We sell servo amplifiers and matching motors to builders of machine tools and handling equipment, mostly through an online catalogue. We need an AC servo motor with absolute position feedback, without a brake, to drive a feed screw or a reducer.

1. Volume: 20,000 a year. A middle-priced product that must not feel like a cheap one.
2. Output: 0.6 kW at 1000 rpm, 5.68 N m continuous, 14.1 N m peak, 2000 rpm at most.
3. Supply: our amplifier's three phases, 200 V class, 5.7 A rated, 13.9 A peak.
4. Cogging below 2% of rated torque.
5. Rotor inertia of 11 to 16 kg cm², to suit our tuning.
6. Mounting: 130 mm square flange, pilot 110 h7 and 6 mm high, four 9 mm holes on a 145 mm circle. Plain shaft end 19 h6, 40 mm long, its tip 58 mm ahead of the mounting face.
7. At most 245 mm from shaft tip to rear, and 8.5 kg. Nothing may leave the flange's square except on the connectors' side, up to 125 mm from the shaft's axis.
8. Shaft load: 490 N across at the tip and 98 N along. Bearings to last 20,000 hours at rated speed.
9. Feedback: 131,072 steps a turn over serial data, on 5 V. Turns are counted while the machine is off, from a 3.6 V cell in the amplifier.
10. Connectors: MS3102 18-10P for power, 20-29P for signals.
11. IP67 with plugs mated, except at the shaft's opening, which may face a gearbox's oil. Ambient to 40 °C, no forced air. Rated when bolted to a steel plate of 400 x 400 x 20 mm.
12. Returned motors must allow access to the feedback without disturbing the shaft's bearings.
13. The maker is a motor works with machining, presses, winding and assembly, and regular suppliers of castings, forgings, profiles, mouldings, sheet metal, powder parts, springs, cables and electronics.

---

## What the ratings ask of the air gap

5.68 N m at 1000 rpm is 5.68 × 104.7 = 595 W. The envelope decides how that torque is made. Torque follows rotor diameter squared times length; inertia follows one more diameter squared. I take a rotor of 78 mm over its band and a stack of 50 mm.

- Shear in the gap: 5.68 / (2π × 0.039² × 0.050) = 12 kPa, and 30 kPa at peak.
- Inertia: iron cores 8.5, magnets 2.8, end rings 1.9, shaft and the rest about 1.2, so about 14.4 kg cm².

Stations below are millimetres behind the mounting face.

## Layouts weighed

| Choice | Taken | Alternative | Why it loses |
|---|---|---|---|
| Rotor | 78 x 50 | 60 x 85, same torque | 35 mm longer, so 259 mm overall; inertia 14.4 × (60/78)² = 8.5 kg cm² |
| Winding | 12 slots, 8 poles, a coil on each tooth | 24 slots, overlapping coils | End turns of three phases must cross; only 14.6 mm lies between stack and bearing keeper, and a tooth coil's crown takes 10 |
| Housing | Straight frame, two end brackets | Cast pot with one lid | 1° of draft over 101 mm leaves 1.8 mm a side to turn away, and wiring is reached from one end only |
| Feedback | Optical disc, 1024 lines | Two-pole magnet and chip | The magnet's single period must be split 131,072 times, a line only 128 times |
| Fixed bearing | Front | Rear | The shaft tip would move as the motor warms |

## Turning current into torque

Each coil has 47 turns of 0.95 mm wire, and four in series make a phase of 188. With an estimated 0.85 T fundamental in the gap and a winding factor of 0.866:

3√2 × 188 × 0.866 × 0.85 × 0.050 × 0.0393 = 1.15 N m/A.

Twelve slots and eight poles cog 24 times a turn, every 15°. The magnets therefore stand in two rows offset by 7.5°, half that period, so the main ripple of one row opposes the other's. The offset costs 3% of torque and leaves 1.11 N m/A.

| | Needed | Available |
|---|---|---|
| Rated | 5.68 N m | 5.7 A × 1.11 = 6.3 N m, before friction |
| Peak | 14.1 N m | 13.9 A × 1.11 = 15.4 N m, before saturation |
| Back voltage at 2000 rpm | below 200 V | 1.11 × 209 / √3 = 134 V between lines |

The peak sets the stack's length. A stack of 46 mm would give 15.4 × 46 / 50 = 14.2 N m, and saturation and friction would take more than the 0.1 N m to spare. At 50 mm, 15.4 / 14.1 leaves 9% for them.

The wire carries 5.7 / 0.709 = 8 A/mm². With 0.94 ohm a phase when hot, copper loss is 3 × 5.7² × 0.94 = 92 W. That is dense for a closed motor. The stack is shrunk into the frame so that heat passes straight into it, and on to the fins and flange.

The running gap is 0.6 mm over the magnet band. The end rings stand 0.1 mm proud of the band and touch first if the magnets pull the rotor aside during assembly.

## Carrying a side load at the tip

Bearing centres are at stations 12 and 105.5. With 490 N at station -58, the front bearing carries 490 × 163.5 / 93.5 = 857 N and the rear one 367 N. A pull of 98 N and the washer's 90 N make the front one's equivalent load 0.56 × 857 + 2.2 × 188 = 894 N. A sealed 6206 with a 19.5 kN catalogue rating gives (19.5 / 0.894)³ million turns, or 173,000 hours at 1000 rpm. Behind sits a 6204.

At the 19 mm shaft's root, bending is 490 × 40 / 673 = 29 MPa. Twice that at the fillet, with twice the peak torque's 10.5 MPa of shear, makes √(58² + 3 × 21²) = 68 MPa; C45 endures about 250. The circlip's groove sees less.

The front inner ring lies between a collar and a circlip. A steel keeper clamps the outer ring, springing through a small gap onto its bosses. The rear ring slides against a wave washer of 90 N. Both sit in steel liners, since a bare aluminium seat would grow away from them.

## Keeping water out

Three spigots carry O-rings of 2 mm cord in grooves that leave them 1.55 mm of height, a squeeze of about 22%. Gaskets lie under the connector block and both receptacles. The keeper's screws sit on sealing rings. A lip seal of 30 x 47 x 7 faces the gearbox's oil.

## Reading the angle

An infrared lamp shines through a glass disc with a main track and two vernier tracks. The disc has 0.3 mm of diametral play on its hub and is centred on the turning shaft to 0.003 mm before its glue cures. At 17.5 mm radius that is 35 seconds of arc, or 3.6 steps, and the rest is corrected by stored values. A ring magnet on the hub and two latches on the board count turns from the cell. The board's chips, latches included, are not in the model yet.

## Materials and processes at 20,000 a year

| Pieces | Material | Process | What it asks of the shape |
|---|---|---|---|
| Frame | 6063-T6 | extruded, bored, tapped | one section throughout; fins run lengthwise |
| Brackets, encoder cover, connector block | A380 | die-cast, machined | draft, cored pockets, 0.6 mm stock on machined faces |
| Laminations | M400-50A | progressive die | holes that serve as pilots |
| End insulators, wedges, connection ring | PBT-GF30 V0 | moulded | simple parting |
| Slot liners | PET | die-cut, folded | one flat blank |
| Shaft | C45 | turned, keyed, ground | reliefs at ground shoulders |
| Rotor cores | sintered steel | pressed, sintered, bored | constant section |
| Balance rings | stainless 304 | stamped, bored | flat |
| Bearing liners | S355 | turned from tube | thin rings |
| Keeper | S355 | stamped, tapped, zinc plated | flat |
| Encoder base | PPS-GF40 | moulded | features drawn along the axis |
| Encoder hub | 6061-T6 | turned | round throughout |
| Block gasket | NBR | die-cut | flat |
| Rating plate | 1050-H14 | stamped | flat |
| Encoder board | FR4 | etched, soldered | round |

Bearings, seals, magnets, disc, lamp, capacitor, receptacles and fasteners are bought. Wire and glass tape are bought and wound in house.

## Leads and harness

Behind the stack, a moulded ring holds eleven links in three grooves and walls them off from the rotor. Three leads of 1.25 mm² (4.6 A/mm²) pass through a grommet into the hollow connector block, where their soldering slack is folded. Six signal wires end in a plug on the encoder board. The shield ends on a lug inside the cover, so the cover comes away at one plug.

## Order of assembly and service

1. Wind and varnish the stator, then shrink the frame over it, guided by a pin.
2. Finish the power wiring while both ends are open.
3. Build the rotor, balance it, magnetise it and add the front bracket.
4. Hold the rotor by its centre holes and let the frame ride over it on a slide.
5. Fit the rear bracket, oil seal, encoder and cover.
6. Turn the shaft against a reference encoder and store the corrections.

For service, four screws and one plug free the cover. A new disc must be centred and calibrated again.

## Check against the brief

| Need | Verdict |
|---|---|
| Volume | Processes chosen for it |
| Price | Not costed; to be done before release |
| Rated torque, power | To be tested, with the temperature on the plate; calculated 6.3 N m before friction |
| Peak torque | To be tested; calculated 15.4 N m before saturation, a margin of 9%; saturation to be calculated before the die is ordered |
| 2000 rpm on 200 V | Back voltage 134 V; to be tested under load |
| Cogging | To be tested |
| Inertia | Met, about 14.4 kg cm² by calculation, within 11 to 16 |
| Mounting and shaft | Met: 130 mm square, pilot 110 h7 x 6, four 9 mm holes on 145; end 19 h6 x 40, tip at 58 |
| Length | Met, 224 mm of 245 |
| Connectors above axis | Met, 109 mm of 125; nothing leaves the square on the other sides |
| Mass | Met, 7.2 kg estimated, of 8.5 |
| Shaft loads, bearing life | Side load met, 68 MPa of 250; life met by rating, 173,000 h of 20,000; inward push open, see below; grease life to be tested |
| 131,072 steps, turn count | To be tested, also with the cell out; sensor pins, disc sizes and the turn counter's lowest voltage to be checked against data sheets before boards are ordered |
| Connectors | Met, MS3102A18-10P and 20-29P |
| IP67, 40 °C | To be tested; winding temperature to be calculated first, the wire's class F allows 155 °C, the PET slot liners only about 130 °C |
| Feedback access | Met, four screws and one plug; the rear bracket stays on |

Still open:

- An inward push of 98 N exceeds the washer's 90 N, so the shaft can then move through the front bearing's axial play; the washer must give way to one above 98 N.
- The keeper's force varies widely, an estimated 0.5 to 2.9 kN, with the bearing's width; its 280 MPa at the top end, against S355's 355, is to be confirmed by a press test.
- The winding has no temperature sensor; overload protection rests with the amplifier. The buyer must say whether it tracks the winding's heat; if not, a sensor goes on free signal pins.

Fed by the cell alone, the turn counter would lose its count if the cell were changed with the amplifier off, and changing it with the amplifier on means reaching into a live cabinet. The encoder board therefore carries a capacitor of 0.1 F, charged through a diode and 1 kilohm. The counter's 10 µA and an estimated 5 µA of leakage take 0.3 V from it in 0.1 × 0.3 / 0.000015 = 2000 seconds, or 33 minutes. The manual asks for the cabinet to be switched off first, and allows 15 minutes. An old cell of 3 V, less 0.5 V in the diode, still leaves the counter 2.2 V after the full 33. The leakage costs about a third of the cell's life.

design.py (build123d, millimetres) builds the pieces and their assembly, and ends with product, the parts list, where each made piece names the folder of its shop programs. Its other words: bodies: what moves as one, the first standing still; joins: how the copies of a body hold; joints: a tree, each at 0 in the pose drawn; flexible: thin and springy; cables: drawn only; order: each copy with the way it comes from, and how far; show: about six seconds of the product at work; stands: false if it is held, hung or bolted down; mounted: what a wall, door or bench holds; in_place: wound, tied or threaded where it sits; carries: the load of its use; yearly: how many are made in a year; spec: the ratings, loads, sizes and flows of such a product; drives: what moves each axis; tools: tool points with their payload; tolerances: datums, sizes and fits that matter, by piece. Part 1 of 2:

FILE: design.py
"""AC servo motor, 0.6 kW at 1000 rpm, 5.68 N m, 130 mm flange, with a 17-bit absolute encoder.

Names that end in _X are stations: millimetres behind the mounting face.
Pieces on the motor's axis are built with z toward the rear and y up.
"""

import math
from functools import cache

from build123d import *


# Outline shared by frame and brackets
SQUARE = 130
AXIS_Z = SQUARE / 2
ARM = 80  # width of each arm of the cross
CORNER_FLAT = 49  # where an arm's side meets the slanted flat in the corner
TIE_CIRCLE_R, TIE_ANGLE = 66, 30  # four M6 at each end of the frame
STOCK = 0.6  # left on die castings for machining

# Front bracket
OVER_CORNERS = 165
PILOT_D, PILOT_H = 110, 6  # servo flange FF145: pilot 110 h7, four holes of 9 on a circle of 145
BOLT_CIRCLE_R, BOLT_HOLE, BOLT_ANGLE = 72.5, 9, 45
EAR_T, NOTCH_X, NOTCH_FOOT, NOTCH_ANGLE = 12, 5, 54, 35
POCKETS, POCKET_R, POCKET_RIB = 12, (28.5, 50.5), 3  # ribbed pockets inside the pilot
RELIEF_R, RELIEF_X = 61.5, 7.5  # cored ring between pilot and mounting face
TIE_SEAT_X, TIE_COUNTERBORE, TIE_HOLE = 8, 11, 6.6
KEEPER_CIRCLE_R, KEEPER_ANGLE, KEEPER_SEAT_X, KEEPER_COUNTERBORE = 43, 90, 0.5, 8.5  # three M4 on sealing rings
# The screws, at 1.2 N m, spring the keeper through the gap onto its bosses. The gap runs from 0.04 to 0.24: 0.5 to 2.9 kN on the bearing, 280 MPa at most
KEEPER_D, KEEPER_BORE, KEEPER_T, KEEPER_GAP = 98, 55, 3.42, 0.2

# Frame
FRAME_X, FRAME_L = 14, 101
REAR_X = FRAME_X + FRAME_L
FIN_PITCH, FIN_GAP = 6.4, 3.2  # thirteen fins a side
FIN_DEPTHS = (2.3, 2.9, 4.3, 6.3, 3, 3)  # grooves from the middle of a side outward
TOP_GROOVES, TOP_GROOVE_W, TOP_GROOVE_DEPTH = (30.7, 36), 2.4, 2.2
REED_PITCH, REED_R, REED_DEPTH = 1.6, 0.6, 0.25  # fine ribbing of the corner recesses
FRONT_REGISTER, REAR_REGISTER, REAR_REGISTER_L = 119, 121, 6.5
TIE_THREAD_L = 14
LEAD_HOLE_X, LEAD_HOLE_D, LEAD_RECESS_D, LEAD_RECESS = 98.5, 12, 18, 2.3  # the recess leaves the grommet a wall of 3
EARTH_AT, BLOCK_SCREW_Y = (84.5, 5.5), 10.5  # station and across; all holes in the top lie within the block's gasket
PIN_X, PIN_D, PIN_L, PIN_DEPTH = 80.5, 4, 8, 6.8  # pressed in first, against a mandrel: it guides the stack by its notch and bears the torque
PLATE_X, PLATE_SIZE = 39.5, (36, 27, 0.3)

# Spigots and their O-rings
SPIGOT_PLAY = 0.04
CORD, GROOVE_W, GROOVE_DEPTH, GROOVE_LAND = 2, 2.65, 1.55, 1.2
GASKET_T, GASKET_SET = 1, 0.8  # as cut, and as squeezed; gaskets and O-rings stand here unsqueezed
BLOCK_GASKET_T, BLOCK_GASKET_SET = 1.5, 1.2  # 60 Shore A

# Bearings and seal: bore, outside, width, inner ring's shoulder
FRONT_BEARING, FRONT_BEARING_X = (30, 62, 16, 40), 4  # 6206
REAR_BEARING, REAR_BEARING_X = (20, 47, 14, 28.6), 98.5  # 6204
FRONT_LINER_D, REAR_LINER_D, LINER_TIGHT = 67, 52, 0.08
FRONT_LINER_SHRINK, REAR_LINER_SHRINK = 0.025, 0.04  # a liner's bore closes as it is pressed in, and the rear one must still let its bearing slide; they stand here as turned
REAR_LINER_X, REAR_LINER_FLOOR, REAR_LINER_HOLE = 98, 1.5, 38
SEAL_D, SEAL_W, SEAL_X = 47, 7, -5.5  # DIN 3760 A 30 x 47 x 7
WAVE_D, WAVE_BORE, WAVE_T, WAVE_H, WAVE_PRESS = 46.6, 39.2, 0.6, 2.2, 0.15  # 3.9 high when free; it stands a little into both seats
CIRCLIP_T, CIRCLIP_GROOVE_D, CIRCLIP_GROOVE_W = 1.5, 28.6, 1.6  # DIN 471 30 x 1.5
KEEPER_X = FRONT_BEARING_X + FRONT_BEARING[2]
FRONT_BOSS_X = KEEPER_X - KEEPER_GAP
WAVE_X = REAR_BEARING_X + REAR_BEARING[2]
REAR_FLOOR_X = WAVE_X + WAVE_H + REAR_LINER_FLOOR

# Stator: 12 slots, one coil of 47 turns on each tooth
STACK_X, SHEETS, SHEET_T = 38, 100, 0.5
STACK_L = SHEETS * SHEET_T
STATOR_D, STATOR_BORE, STATOR_TIGHT = 120, 79.2, 0.1
TEETH, TOOTH_W, SHOE_W, SHOE_BACK, YOKE, SLOT_R = 12, 11, 18, 41, 52.5, 0.5
TOOTH_PITCH = 360 / TEETH
NOTCH_W, NOTCH_FLOOR = 4.2, 57.5  # slides over the pin; the other three take the weld seams
PEG_CIRCLE_R, PEG_HOLE, PEG_ANGLE = 56, 3, TOOTH_PITCH
FILM_T, FILM_LAP, FILM_LIP = 0.25, 1.5, 39.3  # the slot liners lap the end insulators, and fold round the shoes into the slot's mouth
FILM_L = STACK_L + 2 * FILM_LAP
INSULATOR_D, INSULATOR_T, SADDLE_H, CHEEK_H = 116, 2, 3, 11
COIL_FROM, COIL_TO, NEEDLE_LANE = 41.4, 52.1, 2.4  # the lane between two coils lets the winding needle pass
WEDGE_T, WEDGE_PLAY = 2.2, 0.04  # the wedge shuts the slot's mouth, and its blade fills the lane between two phases

# Connection ring on the rear insulator: a groove for the links of each phase, and a wall toward the rotor
CONNECTION_X = STACK_X + STACK_L + CHEEK_H
CONNECTION_R, CONNECTION_T, GUARD_T, GUARD_H = (40.6, 55.8), 1.5, 1.7, 14
LINK_RADII, LINK_D, LINK_GROOVE, LEAD_D = (49.5, 46.5, 43.5), 1.3, 1.5, 2
LACING_ANGLES, LACING_W, LACING_T = (135, 165), 2.2, 0.3
LEAD_TOP = CONNECTION_T + LINK_GROOVE + LEAD_D  # the leads lie on the ribs, over the links

# Rotor: 8 poles in two rows
POLES, SKEW = 8, 7.5
CORE_D, CORE_BORE, CORE_L = 71, 30, STACK_L / 2
MAGNET_T, MAGNET_EDGE, MAGNET_ARC, MAGNET_L = 3.3, 1.2, 42, 24.8
BAND_T = 0.2
RING_D, RING_T, RING_HOLES, RING_HOLE_D, RING_HOLE_R = 78.2, 3.42, 8, 6, 27  # the rings stand proud of the band, and guard it as the rotor goes in
KEY_W, KEY_H, KEY_L, KEY_SUNK, KEY_ROOM = 8, 7, 45, 4, 3.3  # DIN 6885 A 8 x 7 x 45: it fills the keyways of both cores but for 2.5 at each end, which the balancing takes up

# Shaft
TIP_X, END_D, END_L = -58, 19, 40  # shaft end 19 h6 x 40
SHOULDER_X = TIP_X + END_L
COLLAR_D, NECK_D, TAIL_D, STUB_D = 37, 26, 16, 10
CORE_TIGHT, RING_TIGHT, BEARING_TIGHT = 0.03, 0.04, 0.01
COLLAR_END_X, CORE_SEAT_END_X = STACK_X - RING_T, STACK_X + STACK_L + RING_T + 1.5
HUB_X, STUB_L, STUB_THREAD_L = 118, 13, 9
CENTRE_D = 5

# Rear bracket and encoder cover
REAR_T, REAR_SPIGOT_L = 4, 6
COVER_X, COVER_L, COVER_WALL = 125, 40, 2.5
SEAT_R, SEAT_EAR_R = 50, 5.5
COVER_SCREW_R, COVER_SCREW_ANGLE = 52, 35
COVER_REGISTER, COVER_SPIGOT_L = 92, 5
COVER_FLANGE_T, DRUM_R = 3.5, 42.5
COVER_FINS, COVER_FIN_PITCH, COVER_FIN_T, COVER_FIN_TIP, COVER_FIN_BLEND = 5, 9, 3.4, 48, 3
COVER_RIB_ANGLES, COVER_RIB_T, COVER_BACK_RIB_H = (36, 46, 56), 3, 1
TOWER_W, TOWER_TOP = 42, 66
SHIELD_AT, SHIELD_SEAT = (-12, 10), 30  # a boss inside the cover's back takes the shield's lug
SHAFT_HOLE, ENCODER_PILOT_D, ENCODER_PILOT_H = 17.5, 26, 2

# Receptacles to MIL-DTL-5015 (MS3102): flange, screw pitch, thread, rear barrel
POWER_X, POWER = 92, (35, 27, 28.6, 25)  # 18-10, thread 1 1/8-18 UNEF
SIGNAL_X, SIGNAL = 144, (38, 29.4, 31.75, 28.4)  # 20-29, thread 1 1/4-18 UNEF
SHELL_FLANGE_T, SHELL_H, SHELL_WALL, BARREL_L, CUP_L = 3, 21.8, 2, 6, 4
POWER_PIN_PITCH = 6.8
BLOCK_SIZE, BLOCK_SKIRT, BLOCK_SHOULDER, BLOCK_H = (38, 39), (41, 45, 4.3), 2.5, 21.5
BLOCK_PAD, BLOCK_FLOOR = (33, 35, 4), 3.5  # the pad inside the gasket stands on bare metal: it sets the squeeze and earths the block
BLOCK_ROOM, TOWER_ROOM = 31, 33
POWER_Z = SQUARE + BLOCK_H + GASKET_SET
SIGNAL_Z = AXIS_Z + TOWER_TOP + GASKET_SET

# Encoder. Sensor and disc are a set: iC-PN3924, a phased array that needs no reticle, 1.6 over a disc of 39 x 18 with its tracks at R17.5
BASE_X, BASE_R, BASE_WALL, BASE_H = 119.5, 30, 2, 21
WING_R, WING_T = 35, 2.5
POST_R, POST_ANGLES = 27, (30, 150, 270)
BOARD_PEG_R, BOARD_PEG_ANGLES, BOARD_PEG_HOLE = 28, (60, 215), 2
TRACK_R, TRACK_PITCH, TRACK_W = 17.5, 0.7, 0.6  # the three tracks span 2, within the sensor's die of 2.9 x 3.4 and the lamp's beam of 4
LAMP_D, LAMP_H, LAMP_FLANGE_D, LAMP_FLANGE_T, LAMP_TAB, LAMP_LEG_PITCH = 4.7, 6.2, 5.4, 0.4, 1, 2.54  # TO-46
LAMP_SEAT, LAMP_ROOM, LAMP_WINDOW, LAMP_TUBE = 9.5, 6, 3, (4.9, 4, 15.5)
DISC_X, DISC_D, DISC_BORE, DISC_T, DISC_PLAY = 137, 39, 18, 1, 0.3  # the play lets the disc be centred on the running shaft before its glue is cured
HUB_L, HUB_FLANGE_D, HUB_FLANGE_T, HUB_SCREW_SEAT, HUB_COUNTERBORE = 21, 24, 2, 16.5, 7.5
TURN_MAGNET, TURN_MAGNET_SEAT, TURN_SENSOR_R = (8, 12, 3), 18.5, 5  # magnetised across; two latches on the board count its turns
BOARD_X, BOARD_D, BOARD_T = BASE_X + BASE_H, 62, 1.6  # the board shuts the base: nothing that turns can be reached by the harness
HARNESS_AT, LAMP_PLUG_AT, PLUG_PITCH = (0, 24), (14, -20), 1.25  # JST GH
WIRE_SLOT_AT, WIRE_SLOT_D = (22.5, -13.5), 6  # the lamp's plug passes through
SOCKET_H, SOCKET_FLOOR, PLUG_H = 4.2, 0.8, 5.5
CAPACITOR_AT, CAPACITOR_D, CAPACITOR_H = (-12, -6), 11.5, 8.5  # feeds the turn counter while the cell is changed
CAPACITOR_LEG_PITCH, CAPACITOR_LEG_D, CAPACITOR_LEG_L = 5.08, 0.8, 2.2  # cut short, to stay clear of the disc
LUG_T, LUG_L, LUG_BARREL_D = 0.8, 9, 3

# Washers: bore, outside, thickness
LOCK_WASHER, EARTH_WASHER = (3.1, 6.2, 0.8), (4.1, 7.6, 0.9)  # DIN 127 B
SEALING_RING = (4.2, 7.9, 1)  # DIN 7603 A 4 x 8


def polar(r, angle):
    return r * math.cos(math.radians(angle)), r * math.sin(math.radians(angle))


def mirrored(angle):
    """An angle in all four quarters."""
    return angle, 180 - angle, 180 + angle, 360 - angle


def outline(points, plane=Plane.XY):
    """A closed outline through (u, v) or (u, v, corner radius)."""
    with BuildSketch() as sketch:
        Polygon(*[p[:2] for p in points], align=None)
        for u, v, radius in (p for p in points if len(p) == 3):
            fillet(sketch.vertices().sort_by_distance((u, v))[0], radius)
    face = sketch.face()
    return plane * (face if face.normal_at().Z > 0 else -face)


def half_section(points):
    """Half of a turned shape's section, from (radius, z)."""
    return outline(points, Plane.XZ)


def spigot(register, root, tip):
    """A spigot from its root to its tip: O-ring groove and lead-in, as (radius, z)."""
    r, way = (register - SPIGOT_PLAY) / 2, math.copysign(1, tip - root)
    floor, near, far = register / 2 - GROOVE_DEPTH, root + way * GROOVE_LAND, root + way * (GROOVE_LAND + GROOVE_W)
    return [(r, root), (r, near), (floor, near), (floor, far), (r, far), (r, tip - way * 0.5), (r - 0.5, tip)]


def cross_points(outer=1.5, inner=2):
    """The outline of frame and rear plate, without fins."""
    quarter = [(SQUARE / 2, -ARM / 2, outer), (SQUARE / 2, ARM / 2, outer), (CORNER_FLAT, ARM / 2, inner), (ARM / 2, CORNER_FLAT, inner)]
    return [(x * c - y * s, x * s + y * c, r) for c, s in ((1, 0), (0, 1), (-1, 0), (0, -1)) for x, y, r in quarter]


def cored_room(size, pitch, boss):
    """The room under a receptacle: a square with a screw boss in each corner."""
    with BuildSketch() as room:
        Rectangle(size, size)
        with GridLocations(pitch, pitch, 2, 2):
            Circle(boss, mode=Mode.SUBTRACT)
        fillet(room.vertices(), 2)
    return room.face()


# ---------------------------------------------------------------- housing


@cache
def frame_section():
    with BuildSketch() as section:
        add(outline(cross_points(outer=1)))
        for k, depth in enumerate(FIN_DEPTHS):
            with GridLocations(SQUARE, (2 * k + 1) * FIN_PITCH, 2, 2):
                RectangleRounded(2 * depth, FIN_GAP, 1.2, mode=Mode.SUBTRACT)
        for across in TOP_GROOVES:
            with GridLocations(2 * across, SQUARE, 2, 2):
                RectangleRounded(TOP_GROOVE_W, 2 * TOP_GROOVE_DEPTH, 0.9, mode=Mode.SUBTRACT)
        on_face = lambda a, b, reach: abs(abs(a) - SQUARE / 2) < 0.01 and abs(b) < reach
        fillet([v for v in section.vertices() if on_face(v.X, v.Y, ARM / 2 - 2) or on_face(v.Y, v.X, ARM / 2 - 2)], 0.9)
        lift, middle = REED_R - REED_DEPTH, (CORNER_FLAT + SQUARE / 2) / 2
        with PolarLocations(0, 4):
            with Locations((middle, ARM / 2 + lift), Location((ARM / 2 + lift, middle), 90)):
                with GridLocations(REED_PITCH, 0, 8, 1):
                    Circle(REED_R, mode=Mode.SUBTRACT)
        with PolarLocations((ARM / 2 + CORNER_FLAT) / math.sqrt(2) + lift, 4, BOLT_ANGLE):
            with GridLocations(0, REED_PITCH, 1, 7):
                Circle(REED_R, mode=Mode.SUBTRACT)
    return section.face()


# The frame's bores from the rear face to the front one, as (radius, z); the stack stops on the step
FRAME_BORE = [
    (REAR_REGISTER / 2 + 0.45, FRAME_L), (REAR_REGISTER / 2, FRAME_L - 1), (REAR_REGISTER / 2, FRAME_L - REAR_REGISTER_L), (STATOR_D / 2, FRAME_L - REAR_REGISTER_L - 0.5),
    (STATOR_D / 2, STACK_X - FRAME_X), (FRONT_REGISTER / 2, STACK_X - FRAME_X), (FRONT_REGISTER / 2, 1), (FRONT_REGISTER / 2 + 0.45, 0),
]
BLOCK_SCREWS = [(0, side * BLOCK_SCREW_Y) for side in (-1, 1)]  # from the middle of the block


def make_frame():
    top = Plane(origin=(0, SQUARE / 2, -FRAME_X), x_dir=(0, 0, 1), z_dir=(0, 1, 0))  # x is the station, y lies across
    with BuildPart() as frame:
        extrude(frame_section(), FRAME_L)
        revolve(half_section([(0, FRAME_L), *FRAME_BORE, (0, 0)]), Axis.Z, mode=Mode.SUBTRACT)
        with Locations(Plane.XY.offset(FRAME_L)):
            with PolarLocations(TIE_CIRCLE_R, 4, TIE_ANGLE):
                Hole(3, TIE_THREAD_L)
        with PolarLocations(TIE_CIRCLE_R, 4, TIE_ANGLE):
            Hole(3, TIE_THREAD_L)
        with Locations(top):
            with Locations((LEAD_HOLE_X, 0)):
                CounterBoreHole(LEAD_HOLE_D / 2, LEAD_RECESS_D / 2, LEAD_RECESS, 10)
            with Locations(EARTH_AT, *[(POWER_X, y) for _, y in BLOCK_SCREWS]):
                Hole(2, 10)
            with Locations((PIN_X, 0)):
                Hole(PIN_D / 2, 10)
    return frame.part


@cache
def front_bracket_casting():
    face, back, front, boss = -STOCK, FRAME_X + STOCK, -PILOT_H - STOCK, FRONT_BOSS_X + STOCK
    with BuildSketch() as flange:
        Rectangle(SQUARE, SQUARE)
        Circle(OVER_CORNERS / 2, mode=Mode.INTERSECT)
        fillet(flange.vertices(), 12)
    with BuildSketch() as front_pockets:
        Circle(POCKET_R[1])
        Circle(POCKET_R[0], mode=Mode.SUBTRACT)
        with PolarLocations(KEEPER_CIRCLE_R, POCKETS, KEEPER_ANGLE):
            Rectangle(40, POCKET_RIB, mode=Mode.SUBTRACT)
        with PolarLocations(KEEPER_CIRCLE_R + 4, 3, KEEPER_ANGLE):
            SlotCenterToCenter(8, 12, mode=Mode.SUBTRACT)
        fillet(front_pockets.vertices(), 1.6)
    with BuildSketch() as rear_pockets:
        Circle(FRONT_REGISTER / 2 - 3.7)
        Circle(FRONT_LINER_D / 2 + 3.5, mode=Mode.SUBTRACT)
        with PolarLocations(KEEPER_CIRCLE_R, 3, KEEPER_ANGLE):
            Rectangle(40, POCKET_RIB, mode=Mode.SUBTRACT)
        with PolarLocations(KEEPER_CIRCLE_R - 4, 3, KEEPER_ANGLE):
            SlotCenterToCenter(8, 9, mode=Mode.SUBTRACT)
        fillet(rear_pockets.vertices(), 2.4)
    with BuildSketch() as reliefs:
        Circle(RELIEF_R)
        Circle(PILOT_D / 2 + 1, mode=Mode.SUBTRACT)
        with PolarLocations(RELIEF_R, 4, TIE_ANGLE):
            Rectangle(20, 8, mode=Mode.SUBTRACT)
        fillet(reliefs.vertices(), 2)
    far = SQUARE / 2 + 10
    notch = [(ARM / 2 + 0.3, NOTCH_FOOT, 1.5), (far, NOTCH_FOOT + (far - ARM / 2) * math.tan(math.radians(NOTCH_ANGLE))), (ARM / 2 + 0.3, far + 10)]
    recess = [(ARM / 2, far), (ARM / 2, CORNER_FLAT, 2), (CORNER_FLAT, ARM / 2, 2), (far, ARM / 2), (far, far)]
    with BuildPart() as casting:
        extrude(Pos(Z=face) * flange.face(), back - face, taper=1.3)
        for quarter in range(4):
            turn = Rot(Z=90 * quarter)
            extrude(turn * outline(recess, Plane.XY.offset(back)), back - EAR_T, dir=(0, 0, -1), taper=3, mode=Mode.SUBTRACT)
            for points in (notch, [(p[1], p[0], *p[2:]) for p in notch]):
                extrude(turn * -outline(points, Plane.XY.offset(EAR_T)), EAR_T - NOTCH_X, taper=3, mode=Mode.SUBTRACT)
        revolve(half_section([(0, front), (PILOT_D / 2 + 0.5, front), (PILOT_D / 2 + 0.8, face), (0, face)]), Axis.Z)
        revolve(half_section([(0, back), (FRONT_REGISTER / 2 + 0.8, back), (FRONT_REGISTER / 2 + 0.5, boss), (0, boss)]), Axis.Z)
        revolve(half_section([(POCKET_R[0] - 0.6, front), (POCKET_R[0] - 0.4, 1 - PILOT_H), (POCKET_R[1] + 0.4, 1 - PILOT_H), (POCKET_R[1] + 0.6, front)]), Axis.Z, mode=Mode.SUBTRACT)
        for pocket in front_pockets.faces():
            extrude(Pos(Z=1 - PILOT_H) * pocket, PILOT_H - 1, taper=4.5, mode=Mode.SUBTRACT)
        for pocket in rear_pockets.faces():
            extrude(Pos(Z=boss) * -pocket, boss - FRONT_BEARING_X, taper=2.4, mode=Mode.SUBTRACT)
        floors = lambda level: casting.faces().filter_by(Plane.XY).filter_by_position(Axis.Z, level - 0.01, level + 0.01).edges()
        fillet(floors(0), 1)
        fillet(floors(FRONT_BEARING_X), 1)
        revolve(half_section([(POCKET_R[1] - 4, 3), (POCKET_R[1] + 0.4, FRONT_BEARING_X + 0.6, 2), (POCKET_R[1] + 2, RELIEF_X + 3, 1.5), (PILOT_D / 2 + 2, RELIEF_X + 4.5), (PILOT_D / 2 + 2, 3)]), Axis.Z)  # the wall steps round the relief
        for pocket in reliefs.faces():
            extrude(Pos(Z=face) * pocket, RELIEF_X - face, taper=3.5, mode=Mode.SUBTRACT)
        fillet(floors(RELIEF_X), 1)
        liner, seal, lip, free = FRONT_LINER_D / 2, SEAL_D / 2, SEAL_D / 2 - 2, FRONT_BEARING_X - 0.6  # the inner ring runs free of the floor
        revolve(half_section([(0, front), (seal - 0.4, front), (seal - 0.8, SEAL_X + SEAL_W - STOCK), (lip - 0.4, SEAL_X + SEAL_W - STOCK), (lip - 0.6, 2.5), (lip - 0.5, free),
                              (KEEPER_BORE / 2 - 0.6, free), (KEEPER_BORE / 2 + STOCK, FRONT_BEARING_X + STOCK), (liner - 0.9, FRONT_BEARING_X + STOCK, 1), (liner - 0.3, boss), (0, boss)]), Axis.Z, mode=Mode.SUBTRACT)
        up = (Align.CENTER, Align.CENTER, Align.MIN)
        with Locations((0, 0, face)):  # cored holes, drilled to size later
            with PolarLocations(BOLT_CIRCLE_R, 4, BOLT_ANGLE):
                Cone(3.6, 4.2, EAR_T - face, align=up, mode=Mode.SUBTRACT)
            with PolarLocations(TIE_CIRCLE_R, 4, TIE_ANGLE):
                Cone(5.2, 4.7, TIE_SEAT_X, align=up, mode=Mode.SUBTRACT)
                Cone(3.3, 2.5, back - face, align=up, mode=Mode.SUBTRACT)
        with Locations((0, 0, FRONT_BEARING_X)):
            with PolarLocations(KEEPER_CIRCLE_R, 3, KEEPER_ANGLE):
                Cone(1.4, 2, boss - FRONT_BEARING_X, align=up, mode=Mode.SUBTRACT)
            with PolarLocations(TIE_CIRCLE_R + 1, 4, 90 - TIE_ANGLE):  # cores out the corners that have no screw
                Cone(3.2, 3.8, back - FRONT_BEARING_X, align=up, mode=Mode.SUBTRACT)
        with Locations((0, 0, 1 - PILOT_H)):
            with PolarLocations(KEEPER_CIRCLE_R, 3, KEEPER_ANGLE):
                Cone(3.9, 3.5, KEEPER_SEAT_X - STOCK + PILOT_H - 1, align=up, mode=Mode.SUBTRACT)
    return casting.part


# The front bracket's turned faces, as (radius, z)
FRONT_SPIGOT = spigot(FRONT_REGISTER, FRAME_X, FRONT_BOSS_X)
FRONT_PILOT = [(PILOT_D / 2 - 0.01, 0), (PILOT_D / 2 - 0.01, 0.8 - PILOT_H), (PILOT_D / 2 - 0.81, -PILOT_H)]
FRONT_SEAT = [(FRONT_LINER_D / 2 + 0.5, FRONT_BOSS_X), (FRONT_LINER_D / 2, FRONT_BOSS_X - 0.5), (FRONT_LINER_D / 2, FRONT_BEARING_X), (SEAL_D / 2 - 2, FRONT_BEARING_X), (SEAL_D / 2 - 2, SEAL_X + SEAL_W)]
SEAL_SEAT = [(SEAL_D / 2 + 0.35, -PILOT_H), (SEAL_D / 2, 1 - PILOT_H), (SEAL_D / 2, SEAL_X + SEAL_W)]


def make_front_bracket():
    with BuildPart() as bracket:
        add(front_bracket_casting())
        revolve(half_section([(SQUARE, FRAME_X), *FRONT_SPIGOT, *FRONT_SEAT, *SEAL_SEAT[::-1], *FRONT_PILOT[::-1], (SQUARE, 0)]), Axis.Z, mode=Mode.INTERSECT)
        with PolarLocations(BOLT_CIRCLE_R, 4, BOLT_ANGLE):
            Hole(BOLT_HOLE / 2)
        with PolarLocations(TIE_CIRCLE_R, 4, TIE_ANGLE):
            Hole(TIE_HOLE / 2)
            Hole(TIE_COUNTERBORE / 2, TIE_SEAT_X)
        with Locations((0, 0, -PILOT_H)):
            with PolarLocations(KEEPER_CIRCLE_R, 3, KEEPER_ANGLE):
                Hole(2.25)
                Hole(KEEPER_COUNTERBORE / 2, PILOT_H + KEEPER_SEAT_X)
    return bracket.part


COVER_SCREWS = [polar(COVER_SCREW_R, a) for a in mirrored(COVER_SCREW_ANGLE)]
WINGS = [(WING_R, 0), (-WING_R, 0)]
COVER_THREAD_L, WING_THREAD_L, SHIELD_THREAD_L, RECEPTACLE_THREAD_L = 7.8, 6.5, 6.5, 7.2


def seat_outline(tower=0):
    """The round seat of the encoder cover with its four ears, and the foot of the tower up to that height."""
    with BuildSketch() as seat:
        Circle(SEAT_R)
        with Locations(*COVER_SCREWS):
            Circle(SEAT_EAR_R)
        if tower:
            Rectangle(TOWER_W, tower, align=(Align.CENTER, Align.MIN))
        fillet([v for v in seat.vertices() if abs(v.Y) > 1 and (abs(math.hypot(v.X, v.Y) - SEAT_R) < 0.01 or abs(v.Y - tower) < 0.01)], 2)
    return seat.face()


@cache
def rear_bracket_casting():
    face, top, pad = -STOCK, COVER_X - REAR_X + STOCK, BASE_X - REAR_X + STOCK
    tip, boss, floor = -REAR_SPIGOT_L - STOCK, REAR_LINER_X - REAR_X - STOCK, REAR_FLOOR_X - REAR_X - STOCK
    register, liner, cover, pilot = REAR_REGISTER / 2, REAR_LINER_D / 2, COVER_REGISTER / 2, ENCODER_PILOT_D / 2
    down = (Align.CENTER, Align.CENTER, Align.MAX)
    with BuildPart() as casting:
        extrude(outline(cross_points(), Plane.XY.offset(face)), REAR_T - face, taper=2.3)
        extrude(Pos(Z=REAR_T) * seat_outline(SQUARE / 2 - 0.4), top - REAR_T, taper=2)
        with BuildSketch(Plane.XY.offset(top)):  # cores out the foot of the tower
            with Locations((0, (SEAT_R + SQUARE / 2) / 2 - 1)):
                RectangleRounded(TOWER_W - 8, 9, 2.5)
        extrude(amount=REAR_T - top, taper=4, mode=Mode.SUBTRACT)
        revolve(half_section([(0, boss), (liner + 3.8, boss), (liner + 4.4, face, 1), (register - 4.5, face, 1), (register - 4, tip), (register + 0.5, tip), (register + 0.8, face), (register + 0.8, 1), (0, 1)]), Axis.Z)
        with Locations((0, 0, face)):  # bosses behind the blind threads
            with Locations(*COVER_SCREWS):
                Cone(3.6, 3.8, 1.6, align=down)
            with Locations(*WINGS):
                Cone(3.4, 3.7, 4.4, align=down)
        revolve(half_section([(0, boss), (liner - 0.3, boss), (liner - 0.9, floor, 1), (pilot - 0.4, floor), (pilot - 0.8, pad), (cover - 0.8, pad, 1), (cover - 0.4, top), (0, top)]), Axis.Z, mode=Mode.SUBTRACT)
        with Locations(*[(x, y, top) for x, y in COVER_SCREWS]):  # cored leads for the drill
            Cone(1.1, 1.5, COVER_THREAD_L - 1, align=down, mode=Mode.SUBTRACT)
    return casting.part


# The rear bracket's turned faces, as (radius, z)
REAR_SPIGOT = spigot(REAR_REGISTER, 0, -REAR_SPIGOT_L)
REAR_SEAT = [(REAR_LINER_D / 2 + 0.5, REAR_LINER_X - REAR_X), (REAR_LINER_D / 2, REAR_LINER_X - REAR_X + 0.5), (REAR_LINER_D / 2, REAR_FLOOR_X - REAR_X),
             (ENCODER_PILOT_D / 2, REAR_FLOOR_X - REAR_X), (ENCODER_PILOT_D / 2, BASE_X - REAR_X)]
COVER_SEAT = [(COVER_REGISTER / 2 + 0.45, COVER_X - REAR_X), (COVER_REGISTER / 2, COVER_X - REAR_X - 1), (COVER_REGISTER / 2, BASE_X - REAR_X)]


def make_rear_bracket():
    inside = REAR_REGISTER / 2 - 6
    with BuildPart() as bracket:
        add(rear_bracket_casting())
        revolve(half_section([(SQUARE, 0), *REAR_SPIGOT, (inside, -REAR_SPIGOT_L), (inside, REAR_SEAT[0][1]), *REAR_SEAT, *COVER_SEAT[::-1], (SQUARE, COVER_X - REAR_X)]), Axis.Z, mode=Mode.INTERSECT)
        with PolarLocations(TIE_CIRCLE_R, 4, TIE_ANGLE):
            Hole(TIE_HOLE / 2)
        with Locations(*[(x, y, COVER_X - REAR_X) for x, y in COVER_SCREWS]):
            Hole(2, COVER_THREAD_L)
        with Locations(*[(x, y, BASE_X - REAR_X) for x, y in WINGS]):
            Hole(1.5, WING_THREAD_L)
    return bracket.part


TOWER = Plane(origin=(0, TOWER_TOP, SIGNAL_X - COVER_X), x_dir=(0, 0, 1), z_dir=(0, 1, 0))  # the signal receptacle's seat, on the cover


@cache
def cover_room():
    """The inside of the drum."""
    tip, ring, drum = -COVER_SPIGOT_L - STOCK, COVER_REGISTER / 2 - 3.6, DRUM_R - 2.8
    with BuildPart() as room:
        revolve(half_section([(0, tip), (ring, tip), (ring - 0.4, 0, 1), (drum, 0, 1), (drum - 1, COVER_L - COVER_WALL, 2), (0, COVER_L - COVER_WALL)]), Axis.Z)
        with Locations((*SHIELD_AT, SHIELD_SEAT)):
            Cone(3.3, 3.8, COVER_L - COVER_WALL - SHIELD_SEAT, align=(Align.CENTER, Align.CENTER, Align.MIN), mode=Mode.SUBTRACT)
    return room.part


@cache
def tower_room():
    """The inside of the tower, drawn out upward by a slide."""
    with BuildPart() as room:
        extrude(TOWER.offset(2) * -cored_room(TOWER_ROOM, SIGNAL[1], 3.2), TOWER_TOP - DRUM_R + 12, taper=1.8)
    return room.part


@cache
def cover_casting():
    face, tip = -STOCK, -COVER_SPIGOT_L - STOCK
    with BuildSketch() as body:
        Circle(DRUM_R)
        Rectangle(TOWER_W, TOWER_TOP + 1, align=(Align.CENTER, Align.MIN))
        with GridLocations(0, COVER_FIN_PITCH, 1, COVER_FINS):
            SlotOverall(2 * COVER_FIN_TIP, COVER_FIN_T)
        for angle in COVER_RIB_ANGLES:
            for way in (angle, -angle):
                SlotOverall(2 * COVER_FIN_TIP - 1.5, COVER_RIB_T, rotation=way)
        fillet([v for v in body.vertices() if abs(math.hypot(v.X, v.Y) - DRUM_R) < 0.01], 0.6)
    with BuildPart() as casting:
        extrude(Pos(Z=face) * body.face(), COVER_L - face, taper=0.8)
        with BuildSketch(Plane.XY.offset(COVER_L)):  # the side fins run on across the back
            with GridLocations(0, COVER_FIN_PITCH, 1, COVER_FINS):
                SlotOverall(2 * COVER_FIN_TIP - 1.4, COVER_FIN_T - 1.4)
        extrude(amount=COVER_BACK_RIB_H, taper=8)
        end, edge = COVER_L + COVER_BACK_RIB_H, COVER_FIN_TIP - 0.5
        blend = outline([(edge - 6, end + 0.2), (edge - 0.3, end - 0.2, COVER_FIN_BLEND), (edge + 0.6, end - 8), (edge + 3, end - 8), (edge + 3, end + 0.2)], Plane.XZ)
        for side in (0, 180):  # rounds the fins' ends
            extrude(Rot(Z=side) * blend, COVER_FINS * COVER_FIN_PITCH / 2, both=True, mode=Mode.SUBTRACT)
        extrude(Pos(Z=face) * seat_outline(), COVER_FLANGE_T - face, taper=2.4)
        revolve(half_section([(0, tip), (COVER_REGISTER / 2 + 0.5, tip), (COVER_REGISTER / 2 + 0.8, face), (0, face)]), Axis.Z)
        add(cover_room(), mode=Mode.SUBTRACT)
        add(tower_room(), mode=Mode.SUBTRACT)
    return casting.part


COVER_SPIGOT = spigot(COVER_REGISTER, 0, -COVER_SPIGOT_L)


def make_encoder_cover():
    with BuildPart() as cover:
        add(cover_casting())
        revolve(half_section([(SQUARE, 0), *COVER_SPIGOT, (0, -COVER_SPIGOT_L), (0, -10), (SQUARE, -10)]), Axis.Z, mode=Mode.SUBTRACT)
        split(bisect_by=TOWER, keep=Keep.BOTTOM)
        with Locations(*COVER_SCREWS):
            Hole(2.25, COVER_FLANGE_T + 1)
        with Locations(TOWER):
            with GridLocations(SIGNAL[1], SIGNAL[1], 2, 2):
                Hole(1.5, RECEPTACLE_THREAD_L)
        with Locations(Pos(*SHIELD_AT, SHIELD_SEAT + SHIELD_THREAD_L / 2)):
            Cylinder(1.5, SHIELD_THREAD_L, mode=Mode.SUBTRACT)
    return cover.part


def block_window():
    """In the block's floor, round the leads, the earth screw and the stator's pin."""
    half = [(11, 5.5, 4), (-3, 5.5, 1.5), (-3, 10, 2.8), (-10.3, 10, 3), (-13.9, 2.5, 2)]
    return outline([*half, *[(x, -y, r) for x, y, r in half[::-1]]])


@cache
def block_casting():
    top, neck = BLOCK_H + STOCK, BLOCK_SKIRT[2] + BLOCK_SHOULDER
    with BuildPart() as casting:
        for z, size, radius in ((-STOCK, BLOCK_SKIRT[:2], 3.5), (BLOCK_SKIRT[2], [side - 0.4 for side in BLOCK_SKIRT[:2]], 3.3), (neck, BLOCK_SIZE, 3), (top, [side - 0.7 for side in BLOCK_SIZE], 2.7)):
            with BuildSketch(Plane.XY.offset(z)):
                RectangleRounded(*size, radius)
        loft(ruled=True)
        fillet(casting.faces().sort_by(Axis.Z)[-1].edges(), 1.4)
        extrude(Pos(Z=top) * -cored_room(BLOCK_ROOM, POWER[1], 3.2), top - BLOCK_FLOOR, taper=2.2, mode=Mode.SUBTRACT)
        fillet(casting.faces().filter_by(Plane.XY).sort_by(Axis.Z)[1].edges(), 0.6)
        with Locations((0, 0, -STOCK)):  # cores out the screw bosses from below
            with GridLocations(POWER[1], POWER[1], 2, 2):
                Cone(2.3, 1.7, BLOCK_H / 2, align=(Align.CENTER, Align.CENTER, Align.MIN), mode=Mode.SUBTRACT)
        extrude(Pos(Z=-STOCK) * block_window(), BLOCK_FLOOR + STOCK, taper=-4.5, mode=Mode.SUBTRACT)
    return casting.part


def make_connector_block():  # two screws inside hold it to the frame, and the receptacle has four of its own
    with BuildPart() as block:
        add(block_casting())
        split(bisect_by=Plane.XY, keep=Keep.TOP)
        split(bisect_by=Plane.XY.offset(BLOCK_H), keep=Keep.BOTTOM)
        with BuildSketch():
            Rectangle(2 * BLOCK_SKIRT[0], 2 * BLOCK_SKIRT[1])
            RectangleRounded(*BLOCK_PAD, mode=Mode.SUBTRACT)
        extrude(amount=BLOCK_GASKET_SET, mode=Mode.SUBTRACT)
        with Locations(*[(*place, BLOCK_FLOOR) for place in BLOCK_SCREWS]):
            Hole(2.25, BLOCK_FLOOR)
        with Locations((0, 0, BLOCK_H)):
            with GridLocations(POWER[1], POWER[1], 2, 2):
                Hole(1.5, RECEPTACLE_THREAD_L)
    return block.part


def make_block_gasket():
    with BuildPart() as gasket:
        with BuildSketch():
            RectangleRounded(BLOCK_SKIRT[0] - 1, BLOCK_SKIRT[1] - 1, 4)
            RectangleRounded(BLOCK_PAD[0] + 0.8, BLOCK_PAD[1] + 0.8, BLOCK_PAD[2] + 0.4, mode=Mode.SUBTRACT)
        extrude(amount=BLOCK_GASKET_T)
    return gasket.part


def make_rating_plate():
    with BuildPart() as plate:
        with BuildSketch():
            RectangleRounded(*PLATE_SIZE[:2], 1.5)
        extrude(amount=PLATE_SIZE[2])
    return plate.part


# ---------------------------------------------------------------- bearing seats

FRONT_LINER_L, REAR_LINER_L = FRONT_BEARING[2] - 0.6, REAR_FLOOR_X - REAR_LINER_X  # the front one never reaches the keeper


def liner_outside(d, length):
    """From the end that is pressed in first to the mouth, as (radius, z)."""
    r = (d + LINER_TIGHT) / 2
    return [(r - 0.6, 0), (r, 1), (r, length - 0.3), (r - 0.3, length)]


FRONT_LINER_R, REAR_LINER_R = (FRONT_BEARING[1] + FRONT_LINER_SHRINK) / 2, (REAR_BEARING[1] + REAR_LINER_SHRINK) / 2
FRONT_LINER_BORE = [(FRONT_LINER_R + 0.5, FRONT_LINER_L), (FRONT_LINER_R, FRONT_LINER_L - 0.5), (FRONT_LINER_R, 0)]
REAR_LINER_BORE = [(REAR_LINER_R + 0.5, REAR_LINER_L), (REAR_LINER_R, REAR_LINER_L - 0.5), (REAR_LINER_R, REAR_LINER_FLOOR), (REAR_LINER_HOLE / 2, REAR_LINER_FLOOR), (REAR_LINER_HOLE / 2, 0)]


def make_front_liner():
    with BuildPart() as liner:
        revolve(half_section([*liner_outside(FRONT_LINER_D, FRONT_LINER_L), *FRONT_LINER_BORE]), Axis.Z)
    return liner.part


def make_rear_liner():  # its floor is the wave washer's seat
    with BuildPart() as liner:
        revolve(half_section([*liner_outside(REAR_LINER_D, REAR_LINER_L), *REAR_LINER_BORE]), Axis.Z)
    return liner.part


def make_bearing_keeper():
    with BuildPart() as keeper:
        with BuildSketch():
            Circle(KEEPER_D / 2)
            Circle(KEEPER_BORE / 2, mode=Mode.SUBTRACT)
        extrude(amount=KEEPER_T)
        with PolarLocations(KEEPER_CIRCLE_R, 3, KEEPER_ANGLE):
            Hole(2)
    return keeper.part


# ---------------------------------------------------------------- stator


def beside_tooth(u, v):
    """A point u along a tooth and v beside it, with the middle of the next slot on x."""
    return polar(math.hypot(u, v), math.degrees(math.atan2(v, u)) - TOOTH_PITCH / 2)


def slot_points(inset=0.0, start=STATOR_BORE / 2 - 2.5):
    """A slot about the x axis, from one side of its mouth round to the other; start: where it begins along the teeth."""
    half = math.radians(TOOTH_PITCH / 2)
    side = [(*beside_tooth(SHOE_BACK + inset, TOOTH_W / 2 + inset), SLOT_R - inset), (*beside_tooth(YOKE - inset, TOOTH_W / 2 + inset), SLOT_R - inset)]
    lip = [beside_tooth(start, SHOE_W / 2 + inset), (*beside_tooth(SHOE_BACK + inset, SHOE_W / 2 + inset), SLOT_R - FILM_T + inset)]
    return [*lip, *side, ((YOKE - inset) / math.cos(half), 0, SLOT_R - inset), *[(p[0], -p[1], *p[2:]) for p in (lip + side)[::-1]]]


def make_stator_lamination():
    with BuildPart() as lamination:
        with BuildSketch():
            Circle((STATOR_D + STATOR_TIGHT) / 2)
            Circle(STATOR_BORE / 2, mode=Mode.SUBTRACT)
            with PolarLocations(0, TEETH, TOOTH_PITCH / 2):
                add(outline(slot_points()), mode=Mode.SUBTRACT)
            with PolarLocations(NOTCH_FLOOR, 4):
                RectangleRounded(8, NOTCH_W, 0.4, align=(Align.MIN, Align.CENTER), mode=Mode.SUBTRACT)
            with PolarLocations(PEG_CIRCLE_R, 4, PEG_ANGLE):
                Circle(PEG_HOLE / 2, mode=Mode.SUBTRACT)
        extrude(amount=SHEET_T)
    return lamination.part


def make_slot_liner():
    with BuildPart() as liner:
        extrude(outline(slot_points(0, FILM_LIP) + slot_points(FILM_T, FILM_LIP)[::-1]), FILM_L)
    return liner.part


def make_slot_wedge():  # its head is a dovetail between the liner's lips, so that it can't leave toward the rotor
    flank, under_coil = SHOE_W / 2 + FILM_T + WEDGE_PLAY, COIL_FROM - WEDGE_PLAY
    root = (under_coil * math.sin(math.radians(TOOTH_PITCH / 2)) - WEDGE_T / 2) / math.cos(math.radians(TOOTH_PITCH / 2))
    half = [beside_tooth(FILM_LIP, flank), (*beside_tooth(under_coil, flank), 0.3), beside_tooth(under_coil, root), (YOKE + 1, -WEDGE_T / 2)]
    with BuildPart() as wedge:
        extrude(outline([*half, *[(p[0], -p[1], *p[2:]) for p in half[::-1]]]), FILM_L)
        chamfer([e for e in wedge.faces().filter_by(Plane.XY).edges() if e.length > 5], 0.5)  # lead-ins of the blade
    return wedge.part


def make_end_insulator():
    bar, inner, outer = TOOTH_W - 0.1, SHOE_BACK - 0.05, YOKE + 0.05
    with BuildPart() as insulator:
        with BuildSketch():  # the ring on the yoke
            Circle(INSULATOR_D / 2)
            RegularPolygon(outer, TEETH, major_radius=False, rotation=TOOTH_PITCH / 2, mode=Mode.SUBTRACT)
        extrude(amount=INSULATOR_T)
        with BuildPart(mode=Mode.PRIVATE) as bobbin:  # a saddle for the coil, between two cheeks
            extrude(outline([(-bar / 2, 0), (bar / 2, 0), (bar / 2, SADDLE_H, 1.2), (-bar / 2, SADDLE_H, 1.2)], Plane.YZ.offset(inner - 0.5)), outer - inner + 1)
            for start, thick, width in ((inner - 1.3, 1.3, SHOE_W - 1), (outer + 0.1, 1.5, SHOE_W + 4)):
                with BuildSketch():
                    with Locations((start + thick / 2, 0)):
                        RectangleRounded(thick, width, 0.4)
                extrude(amount=CHEEK_H, taper=0.8)
        with PolarLocations(0, TEETH):
            add(bobbin.part)
        with PolarLocations(PEG_CIRCLE_R, 4, PEG_ANGLE):
            Cone(PEG_HOLE / 2 - 0.2, PEG_HOLE / 2 - 0.1, 2.5, align=(Align.CENTER, Align.CENTER, Align.MAX))
    return insulator.part


def make_connection_ring():  # alike at all twelve teeth, so that it fits any way round
    (inner, outer), floor, crest = CONNECTION_R, CONNECTION_T, CONNECTION_T + LINK_GROOVE
    wall, cheek, rib = inner + GUARD_T, YOKE + 1.6, LINK_RADII[0] - LINK_RADII[1] - LINK_GROOVE
    ribs = [(r + LINK_GROOVE / 2 + across, z) for r in LINK_RADII for across, z in ((rib, floor), (rib - 0.05, crest), (0.05, crest), (0, floor))]
    window = half_section([(wall, 0), (LINK_RADII[0] + 2.7, 0), (LINK_RADII[0] + 2.7, crest), (wall, crest)])
    with BuildPart() as ring:
        revolve(half_section([(inner, 0), (outer, 0), (outer, floor), *ribs, (wall, floor), (wall - 0.2, GUARD_H), (inner + 0.2, GUARD_H)]), Axis.Z)
        for k in range(TEETH):
            turn = Rot(Z=k * TOOTH_PITCH)
            revolve(turn * Rot(Z=-7) * window, Axis.Z, 14, mode=Mode.SUBTRACT)  # the coil's two ends come up through it
            extrude(turn * -outline([(cheek, -4), (cheek + 1.3, -4), (cheek + 1.3, 4), (cheek, 4)]), 3, taper=1)  # a lip behind the insulator's cheek
            notch = outline([(-1.5, LEAD_TOP), (1.5, LEAD_TOP), (2, GUARD_H), (-2, GUARD_H)], Plane.YZ.offset(inner - 1))
            extrude(turn * Rot(Z=TOOTH_PITCH / 2) * notch, GUARD_T + 2, mode=Mode.SUBTRACT)  # for the lacing
    return ring.part


def make_lacing():
    inner, outer = CONNECTION_R[0] - 0.03, CONNECTION_R[1] + 0.01
    bundle = outline([(inner, 0), (outer, 0), (outer, CONNECTION_T), (LINK_RADII[0] + LEAD_D / 4, LEAD_TOP), (inner, LEAD_TOP)])
    with BuildPart() as lacing:
        with BuildSketch(Plane.XZ):
            add(bundle)
            offset(amount=LACING_T)
            add(bundle, mode=Mode.SUBTRACT)
        extrude(amount=LACING_W / 2, both=True)
    return lacing.part


def coil_build(u):
    """How thick the winding lies on a tooth, u from the axis."""
    return u * math.tan(math.radians(TOOTH_PITCH / 2)) - NEEDLE_LANE / 2 - TOOTH_W / 2 - FILM_T


def make_coil():
    wide, long = TOOTH_W + 2 * FILM_T, STACK_L + 2 * SADDLE_H
    with BuildPart() as coil:
        for u in (COIL_FROM, COIL_TO):
            with BuildSketch(Plane.YZ.offset(u)):
                RectangleRounded(wide + 2 * coil_build(u), long + 2 * coil_build(u), 1.5 + coil_build(u))
        loft(ruled=True)
        with BuildSketch(Plane.YZ):
            RectangleRounded(wide, long, 1.5)
        extrude(amount=YOKE, mode=Mode.SUBTRACT)
    return coil.part


# ---------------------------------------------------------------- rotor


def relief(r, z, way):
    """A grinding relief, 2 wide, beside a shoulder at z; way points along the seat."""
    return [(r, z + 2 * way), (r - 0.25, z + 2 * way), (r - 0.25, z)]


END_R, TRACK_SEAT_R, STUB_R = END_D / 2 - 0.003, FRONT_BEARING[0] / 2 - 0.01, STUB_D / 2 - 0.005
FRONT_SEAT_R, REAR_SEAT_R, CORE_SEAT_R = (FRONT_BEARING[0] + BEARING_TIGHT) / 2, (REAR_BEARING[0] + BEARING_TIGHT) / 2, (CORE_BORE + CORE_TIGHT) / 2
CIRCLIP_GROOVE_X, TAIL_X, STUB_END_X = FRONT_BEARING_X - CIRCLIP_GROOVE_W, WAVE_X + 1, HUB_X + STUB_L

def make_shaft():
    with BuildPart() as shaft:
        revolve(half_section([
            (0, TIP_X + 6), (1, TIP_X + 6), (1, TIP_X + (CENTRE_D - 2) * 0.866), (CENTRE_D / 2, TIP_X), (END_R - 1, TIP_X), (END_R, TIP_X + 1), (END_R, SHOULDER_X, 1),  # output end
            (TRACK_SEAT_R - 1.3, SHOULDER_X), (TRACK_SEAT_R, SHOULDER_X + 3), (TRACK_SEAT_R, CIRCLIP_GROOVE_X),  # the seal's lead-in and track
            (CIRCLIP_GROOVE_D / 2, CIRCLIP_GROOVE_X), (CIRCLIP_GROOVE_D / 2, FRONT_BEARING_X), (FRONT_SEAT_R, FRONT_BEARING_X), *relief(FRONT_SEAT_R, KEEPER_X, -1),
            (COLLAR_D / 2 - 0.3, KEEPER_X), (COLLAR_D / 2, KEEPER_X + 0.3), (COLLAR_D / 2, COLLAR_END_X - 0.3), (COLLAR_D / 2 - 0.3, COLLAR_END_X),
            *relief(CORE_SEAT_R, COLLAR_END_X, 1)[::-1], (CORE_SEAT_R, CORE_SEAT_END_X - 1.5), (CORE_SEAT_R - 0.6, CORE_SEAT_END_X),
            (NECK_D / 2, CORE_SEAT_END_X, 0.8), (NECK_D / 2, REAR_BEARING_X), *relief(REAR_SEAT_R, REAR_BEARING_X, 1)[::-1], (REAR_SEAT_R, WAVE_X), (REAR_SEAT_R - 0.5, TAIL_X),
            (TAIL_D / 2, TAIL_X, 0.8), (TAIL_D / 2, HUB_X), *relief(STUB_R, HUB_X, 1)[::-1], (STUB_R, STUB_END_X - 0.5), (STUB_R - 0.5, STUB_END_X),
            (CENTRE_D / 2, STUB_END_X), (1, STUB_END_X - (CENTRE_D - 2) * 0.866), (0, STUB_END_X - (CENTRE_D - 2) * 0.866),
        ]), Axis.Z)
        with BuildSketch(Plane.YZ.offset(CORE_BORE / 2 - KEY_SUNK)):
            with Locations((0, STACK_X + CORE_L)):
                SlotOverall(KEY_L + 0.1, KEY_W, rotation=90)
        extrude(amount=KEY_H, mode=Mode.SUBTRACT)
        with Locations((0, 0, STUB_END_X)):
            Hole(2, STUB_THREAD_L)
    return shaft.part


def core_section(bore=CORE_BORE):
    """A rib stands between each two magnets. The keyway lies half the skew off a pole, so that a core turned over gives the second row."""
    with BuildSketch() as section:
        Circle(CORE_D / 2)
        with PolarLocations(CORE_D / 2, POLES, (360 / POLES + SKEW) / 2):
            Circle(0.8)
        Circle(bore / 2, mode=Mode.SUBTRACT)
        RectangleRounded(CORE_BORE / 2 + KEY_ROOM, KEY_W + 0.1, 0.4, align=(Align.MIN, Align.CENTER), mode=Mode.SUBTRACT)
    return section.face()


def pressed_bore(length, tight):
    """The bore of what is pressed onto the core seat, with a lead-in at each end, as (radius, z)."""
    r = CORE_SEAT_R - tight / 2
    return [(r + 0.4, length), (r, length - 0.4), (r, 0.4), (r + 0.4, 0)]


CORE_FIT, RING_FIT = pressed_bore(CORE_L, CORE_TIGHT), pressed_bore(RING_T, RING_TIGHT)


def make_rotor_core():
    with BuildPart() as core:
        extrude(core_section(), CORE_L)
        revolve(half_section([(0, CORE_L), *CORE_FIT, (0, 0)]), Axis.Z, mode=Mode.SUBTRACT)
    return core.part


def make_balance_ring():
    with BuildPart() as ring:
        revolve(half_section([(RING_D / 2, RING_T), *RING_FIT, (RING_D / 2, 0)]), Axis.Z)
        with PolarLocations(RING_HOLE_R, RING_HOLES):
            Hole(RING_HOLE_D / 2)
    return ring.part


def make_magnet():
    r, half = CORE_D / 2 + 0.02, MAGNET_ARC / 2
    with BuildPart() as magnet:
        with BuildSketch():
            with BuildLine():
                foot = ThreePointArc(polar(r, -half), (r, 0), polar(r, half))
                crown = ThreePointArc(polar(r + MAGNET_EDGE, -half), (CORE_D / 2 + MAGNET_T, 0), polar(r + MAGNET_EDGE, half))
                Line(foot @ 0, crown @ 0)
                Line(foot @ 1, crown @ 1)
            make_face()
        extrude(amount=MAGNET_L / 2, both=True)
    return magnet.part


def make_magnet_band():
    with BuildPart() as band:
        with BuildSketch():
            Circle(CORE_D / 2 + MAGNET_T + BAND_T)
            Circle(CORE_D / 2 + MAGNET_T, mode=Mode.SUBTRACT)
        extrude(amount=CORE_L - 1, both=True)
    return band.part


# ---------------------------------------------------------------- encoder

POSTS = [polar(POST_R, a) for a in POST_ANGLES]
BOARD_PEGS = [polar(BOARD_PEG_R, a) for a in BOARD_PEG_ANGLES]
POST_SPLIT = 9.5  # where the pins of the two mould halves meet in a post


def make_encoder_base():
    up, pilot = (Align.CENTER, Align.CENTER, Align.MIN), ENCODER_PILOT_D / 2 - 0.05
    with BuildPart() as base:
        revolve(half_section([(SHAFT_HOLE / 2, 0), (pilot - 1.6, 0), (pilot - 1.5, -ENCODER_PILOT_H), (pilot - 0.4, -ENCODER_PILOT_H), (pilot, 0.4 - ENCODER_PILOT_H), (pilot, 0),
                              (BASE_R + 0.3, 0), (BASE_R, BASE_H), (BASE_R - 1.6, BASE_H), (BASE_R - 1.9, BASE_WALL, 1), (SHAFT_HOLE / 2, BASE_WALL)]), Axis.Z)
        with BuildSketch():
            SlotCenterToCenter(2 * WING_R, 8)
            Circle(BASE_R - 1, mode=Mode.SUBTRACT)
        extrude(amount=WING_T)
        with Locations(*WINGS):
            Hole(1.7)
        with Locations(*POSTS):
            Cone(3, 2.8, BASE_H, align=up)
            Cone(1.6, 1.45, POST_SPLIT, align=up, mode=Mode.SUBTRACT)
        with Locations(*[(x, y, POST_SPLIT) for x, y in POSTS]):
            Cone(1.15, 1.25, BASE_H - POST_SPLIT, align=up, mode=Mode.SUBTRACT)  # for a tapping screw
        with Locations(*BOARD_PEGS):
            Cone(1.6, 1.4, BASE_H, align=up)
        with Locations(*[(x, y, BASE_H) for x, y in BOARD_PEGS]):
            Cone(BOARD_PEG_HOLE / 2 - 0.08, BOARD_PEG_HOLE / 2 - 0.15, BOARD_T, align=up)
        with Locations((TRACK_R, 0)):  # the lamp comes up from the foot: its cap is guided, and its flange stops on the step
            Cone(*LAMP_TUBE, align=up)
            Cone(LAMP_ROOM / 2 + 0.1, LAMP_ROOM / 2, LAMP_SEAT, align=up, mode=Mode.SUBTRACT)
        with Locations((TRACK_R, 0, LAMP_SEAT)):
            Cone(LAMP_D / 2 + 0.05, LAMP_D / 2 + 0.11, LAMP_TUBE[2] - LAMP_SEAT, align=up, mode=Mode.SUBTRACT)
        half = LAMP_WINDOW / 2  # a window for the lamp's tab and wires
        extrude(outline([(TRACK_R - half - 0.15, 0), (TRACK_R + half + 0.15, 0), (TRACK_R + half, LAMP_SEAT), (TRACK_R - half, LAMP_SEAT)], Plane.XZ), LAMP_TUBE[0] + 1, mode=Mode.SUBTRACT)
    return base.part


DISC_SEAT = DISC_X - HUB_X
HUB_BORE = [(STUB_D / 2 + 0.4, 0), (STUB_D / 2, 0.4), (STUB_D / 2, STUB_L + 1)]
HUB_FOOT = [(TAIL_D / 2 - 0.3, 0), (TAIL_D / 2, 0.3), (TAIL_D / 2, DISC_SEAT - HUB_FLANGE_T, 0.8), (HUB_FLANGE_D / 2, DISC_SEAT - HUB_FLANGE_T)]
NOSE_R, MAGNET_POCKET_D = (DISC_BORE - DISC_PLAY) / 2, TURN_MAGNET[1] + 0.2
HUB_NOSE = [(NOSE_R - 0.5, HUB_L), (NOSE_R, HUB_L - 0.5), (NOSE_R, DISC_SEAT), (HUB_FLANGE_D / 2, DISC_SEAT)]


def make_encoder_hub():  # it carries no torque, and has no key: its angle to the poles is measured and stored
    with BuildPart() as hub:
        revolve(half_section([(0, STUB_L + 1), *HUB_BORE[::-1], *HUB_FOOT, *HUB_NOSE[::-1], (0, HUB_L)]), Axis.Z)
        with Locations((0, 0, HUB_L)):
            CounterBoreHole(2.25, HUB_COUNTERBORE / 2, HUB_L - HUB_SCREW_SEAT)
            Hole(MAGNET_POCKET_D / 2, HUB_L - TURN_MAGNET_SEAT)
    return hub.part


def make_turn_magnet():
    with BuildPart() as magnet:
        add(make_washer(*TURN_MAGNET))
        fillet(magnet.edges().filter_by(GeomType.CIRCLE), 0.2)
    return magnet.part


def make_code_disc():
    with BuildPart() as disc:
        with BuildSketch():
            Circle(DISC_D / 2)
            Circle(DISC_BORE / 2, mode=Mode.SUBTRACT)
        extrude(amount=DISC_T)
        with BuildSketch(Plane.XY.offset(DISC_T)):  # main track and two vernier tracks, 1023 and 992
            for side, lines in ((0, 64), (1, 63), (-1, 56)):
                with PolarLocations(TRACK_R + side * TRACK_PITCH, lines):
                    Rectangle(TRACK_W, 0.9)
        extrude(amount=-0.1, mode=Mode.SUBTRACT)
    return disc.part


LAMP_LEGS, LAMP_LEG_L = [polar(LAMP_LEG_PITCH / 2, angle) for angle in (135, -45)], 2


def make_encoder_lamp():
    with BuildPart() as lamp:
        revolve(half_section([(0, 0), (LAMP_FLANGE_D / 2, 0), (LAMP_FLANGE_D / 2, LAMP_FLANGE_T), (LAMP_D / 2, LAMP_FLANGE_T), (LAMP_D / 2, LAMP_H, 1.8), (0, LAMP_H)]), Axis.Z)
        Box(LAMP_TAB, LAMP_FLANGE_D / 2 + LAMP_TAB, LAMP_FLANGE_T, align=(Align.CENTER, Align.MAX, Align.MIN))
        with Locations(*LAMP_LEGS):
            Cylinder(0.23, LAMP_LEG_L, align=(Align.CENTER, Align.CENTER, Align.MAX))
    return lamp.part
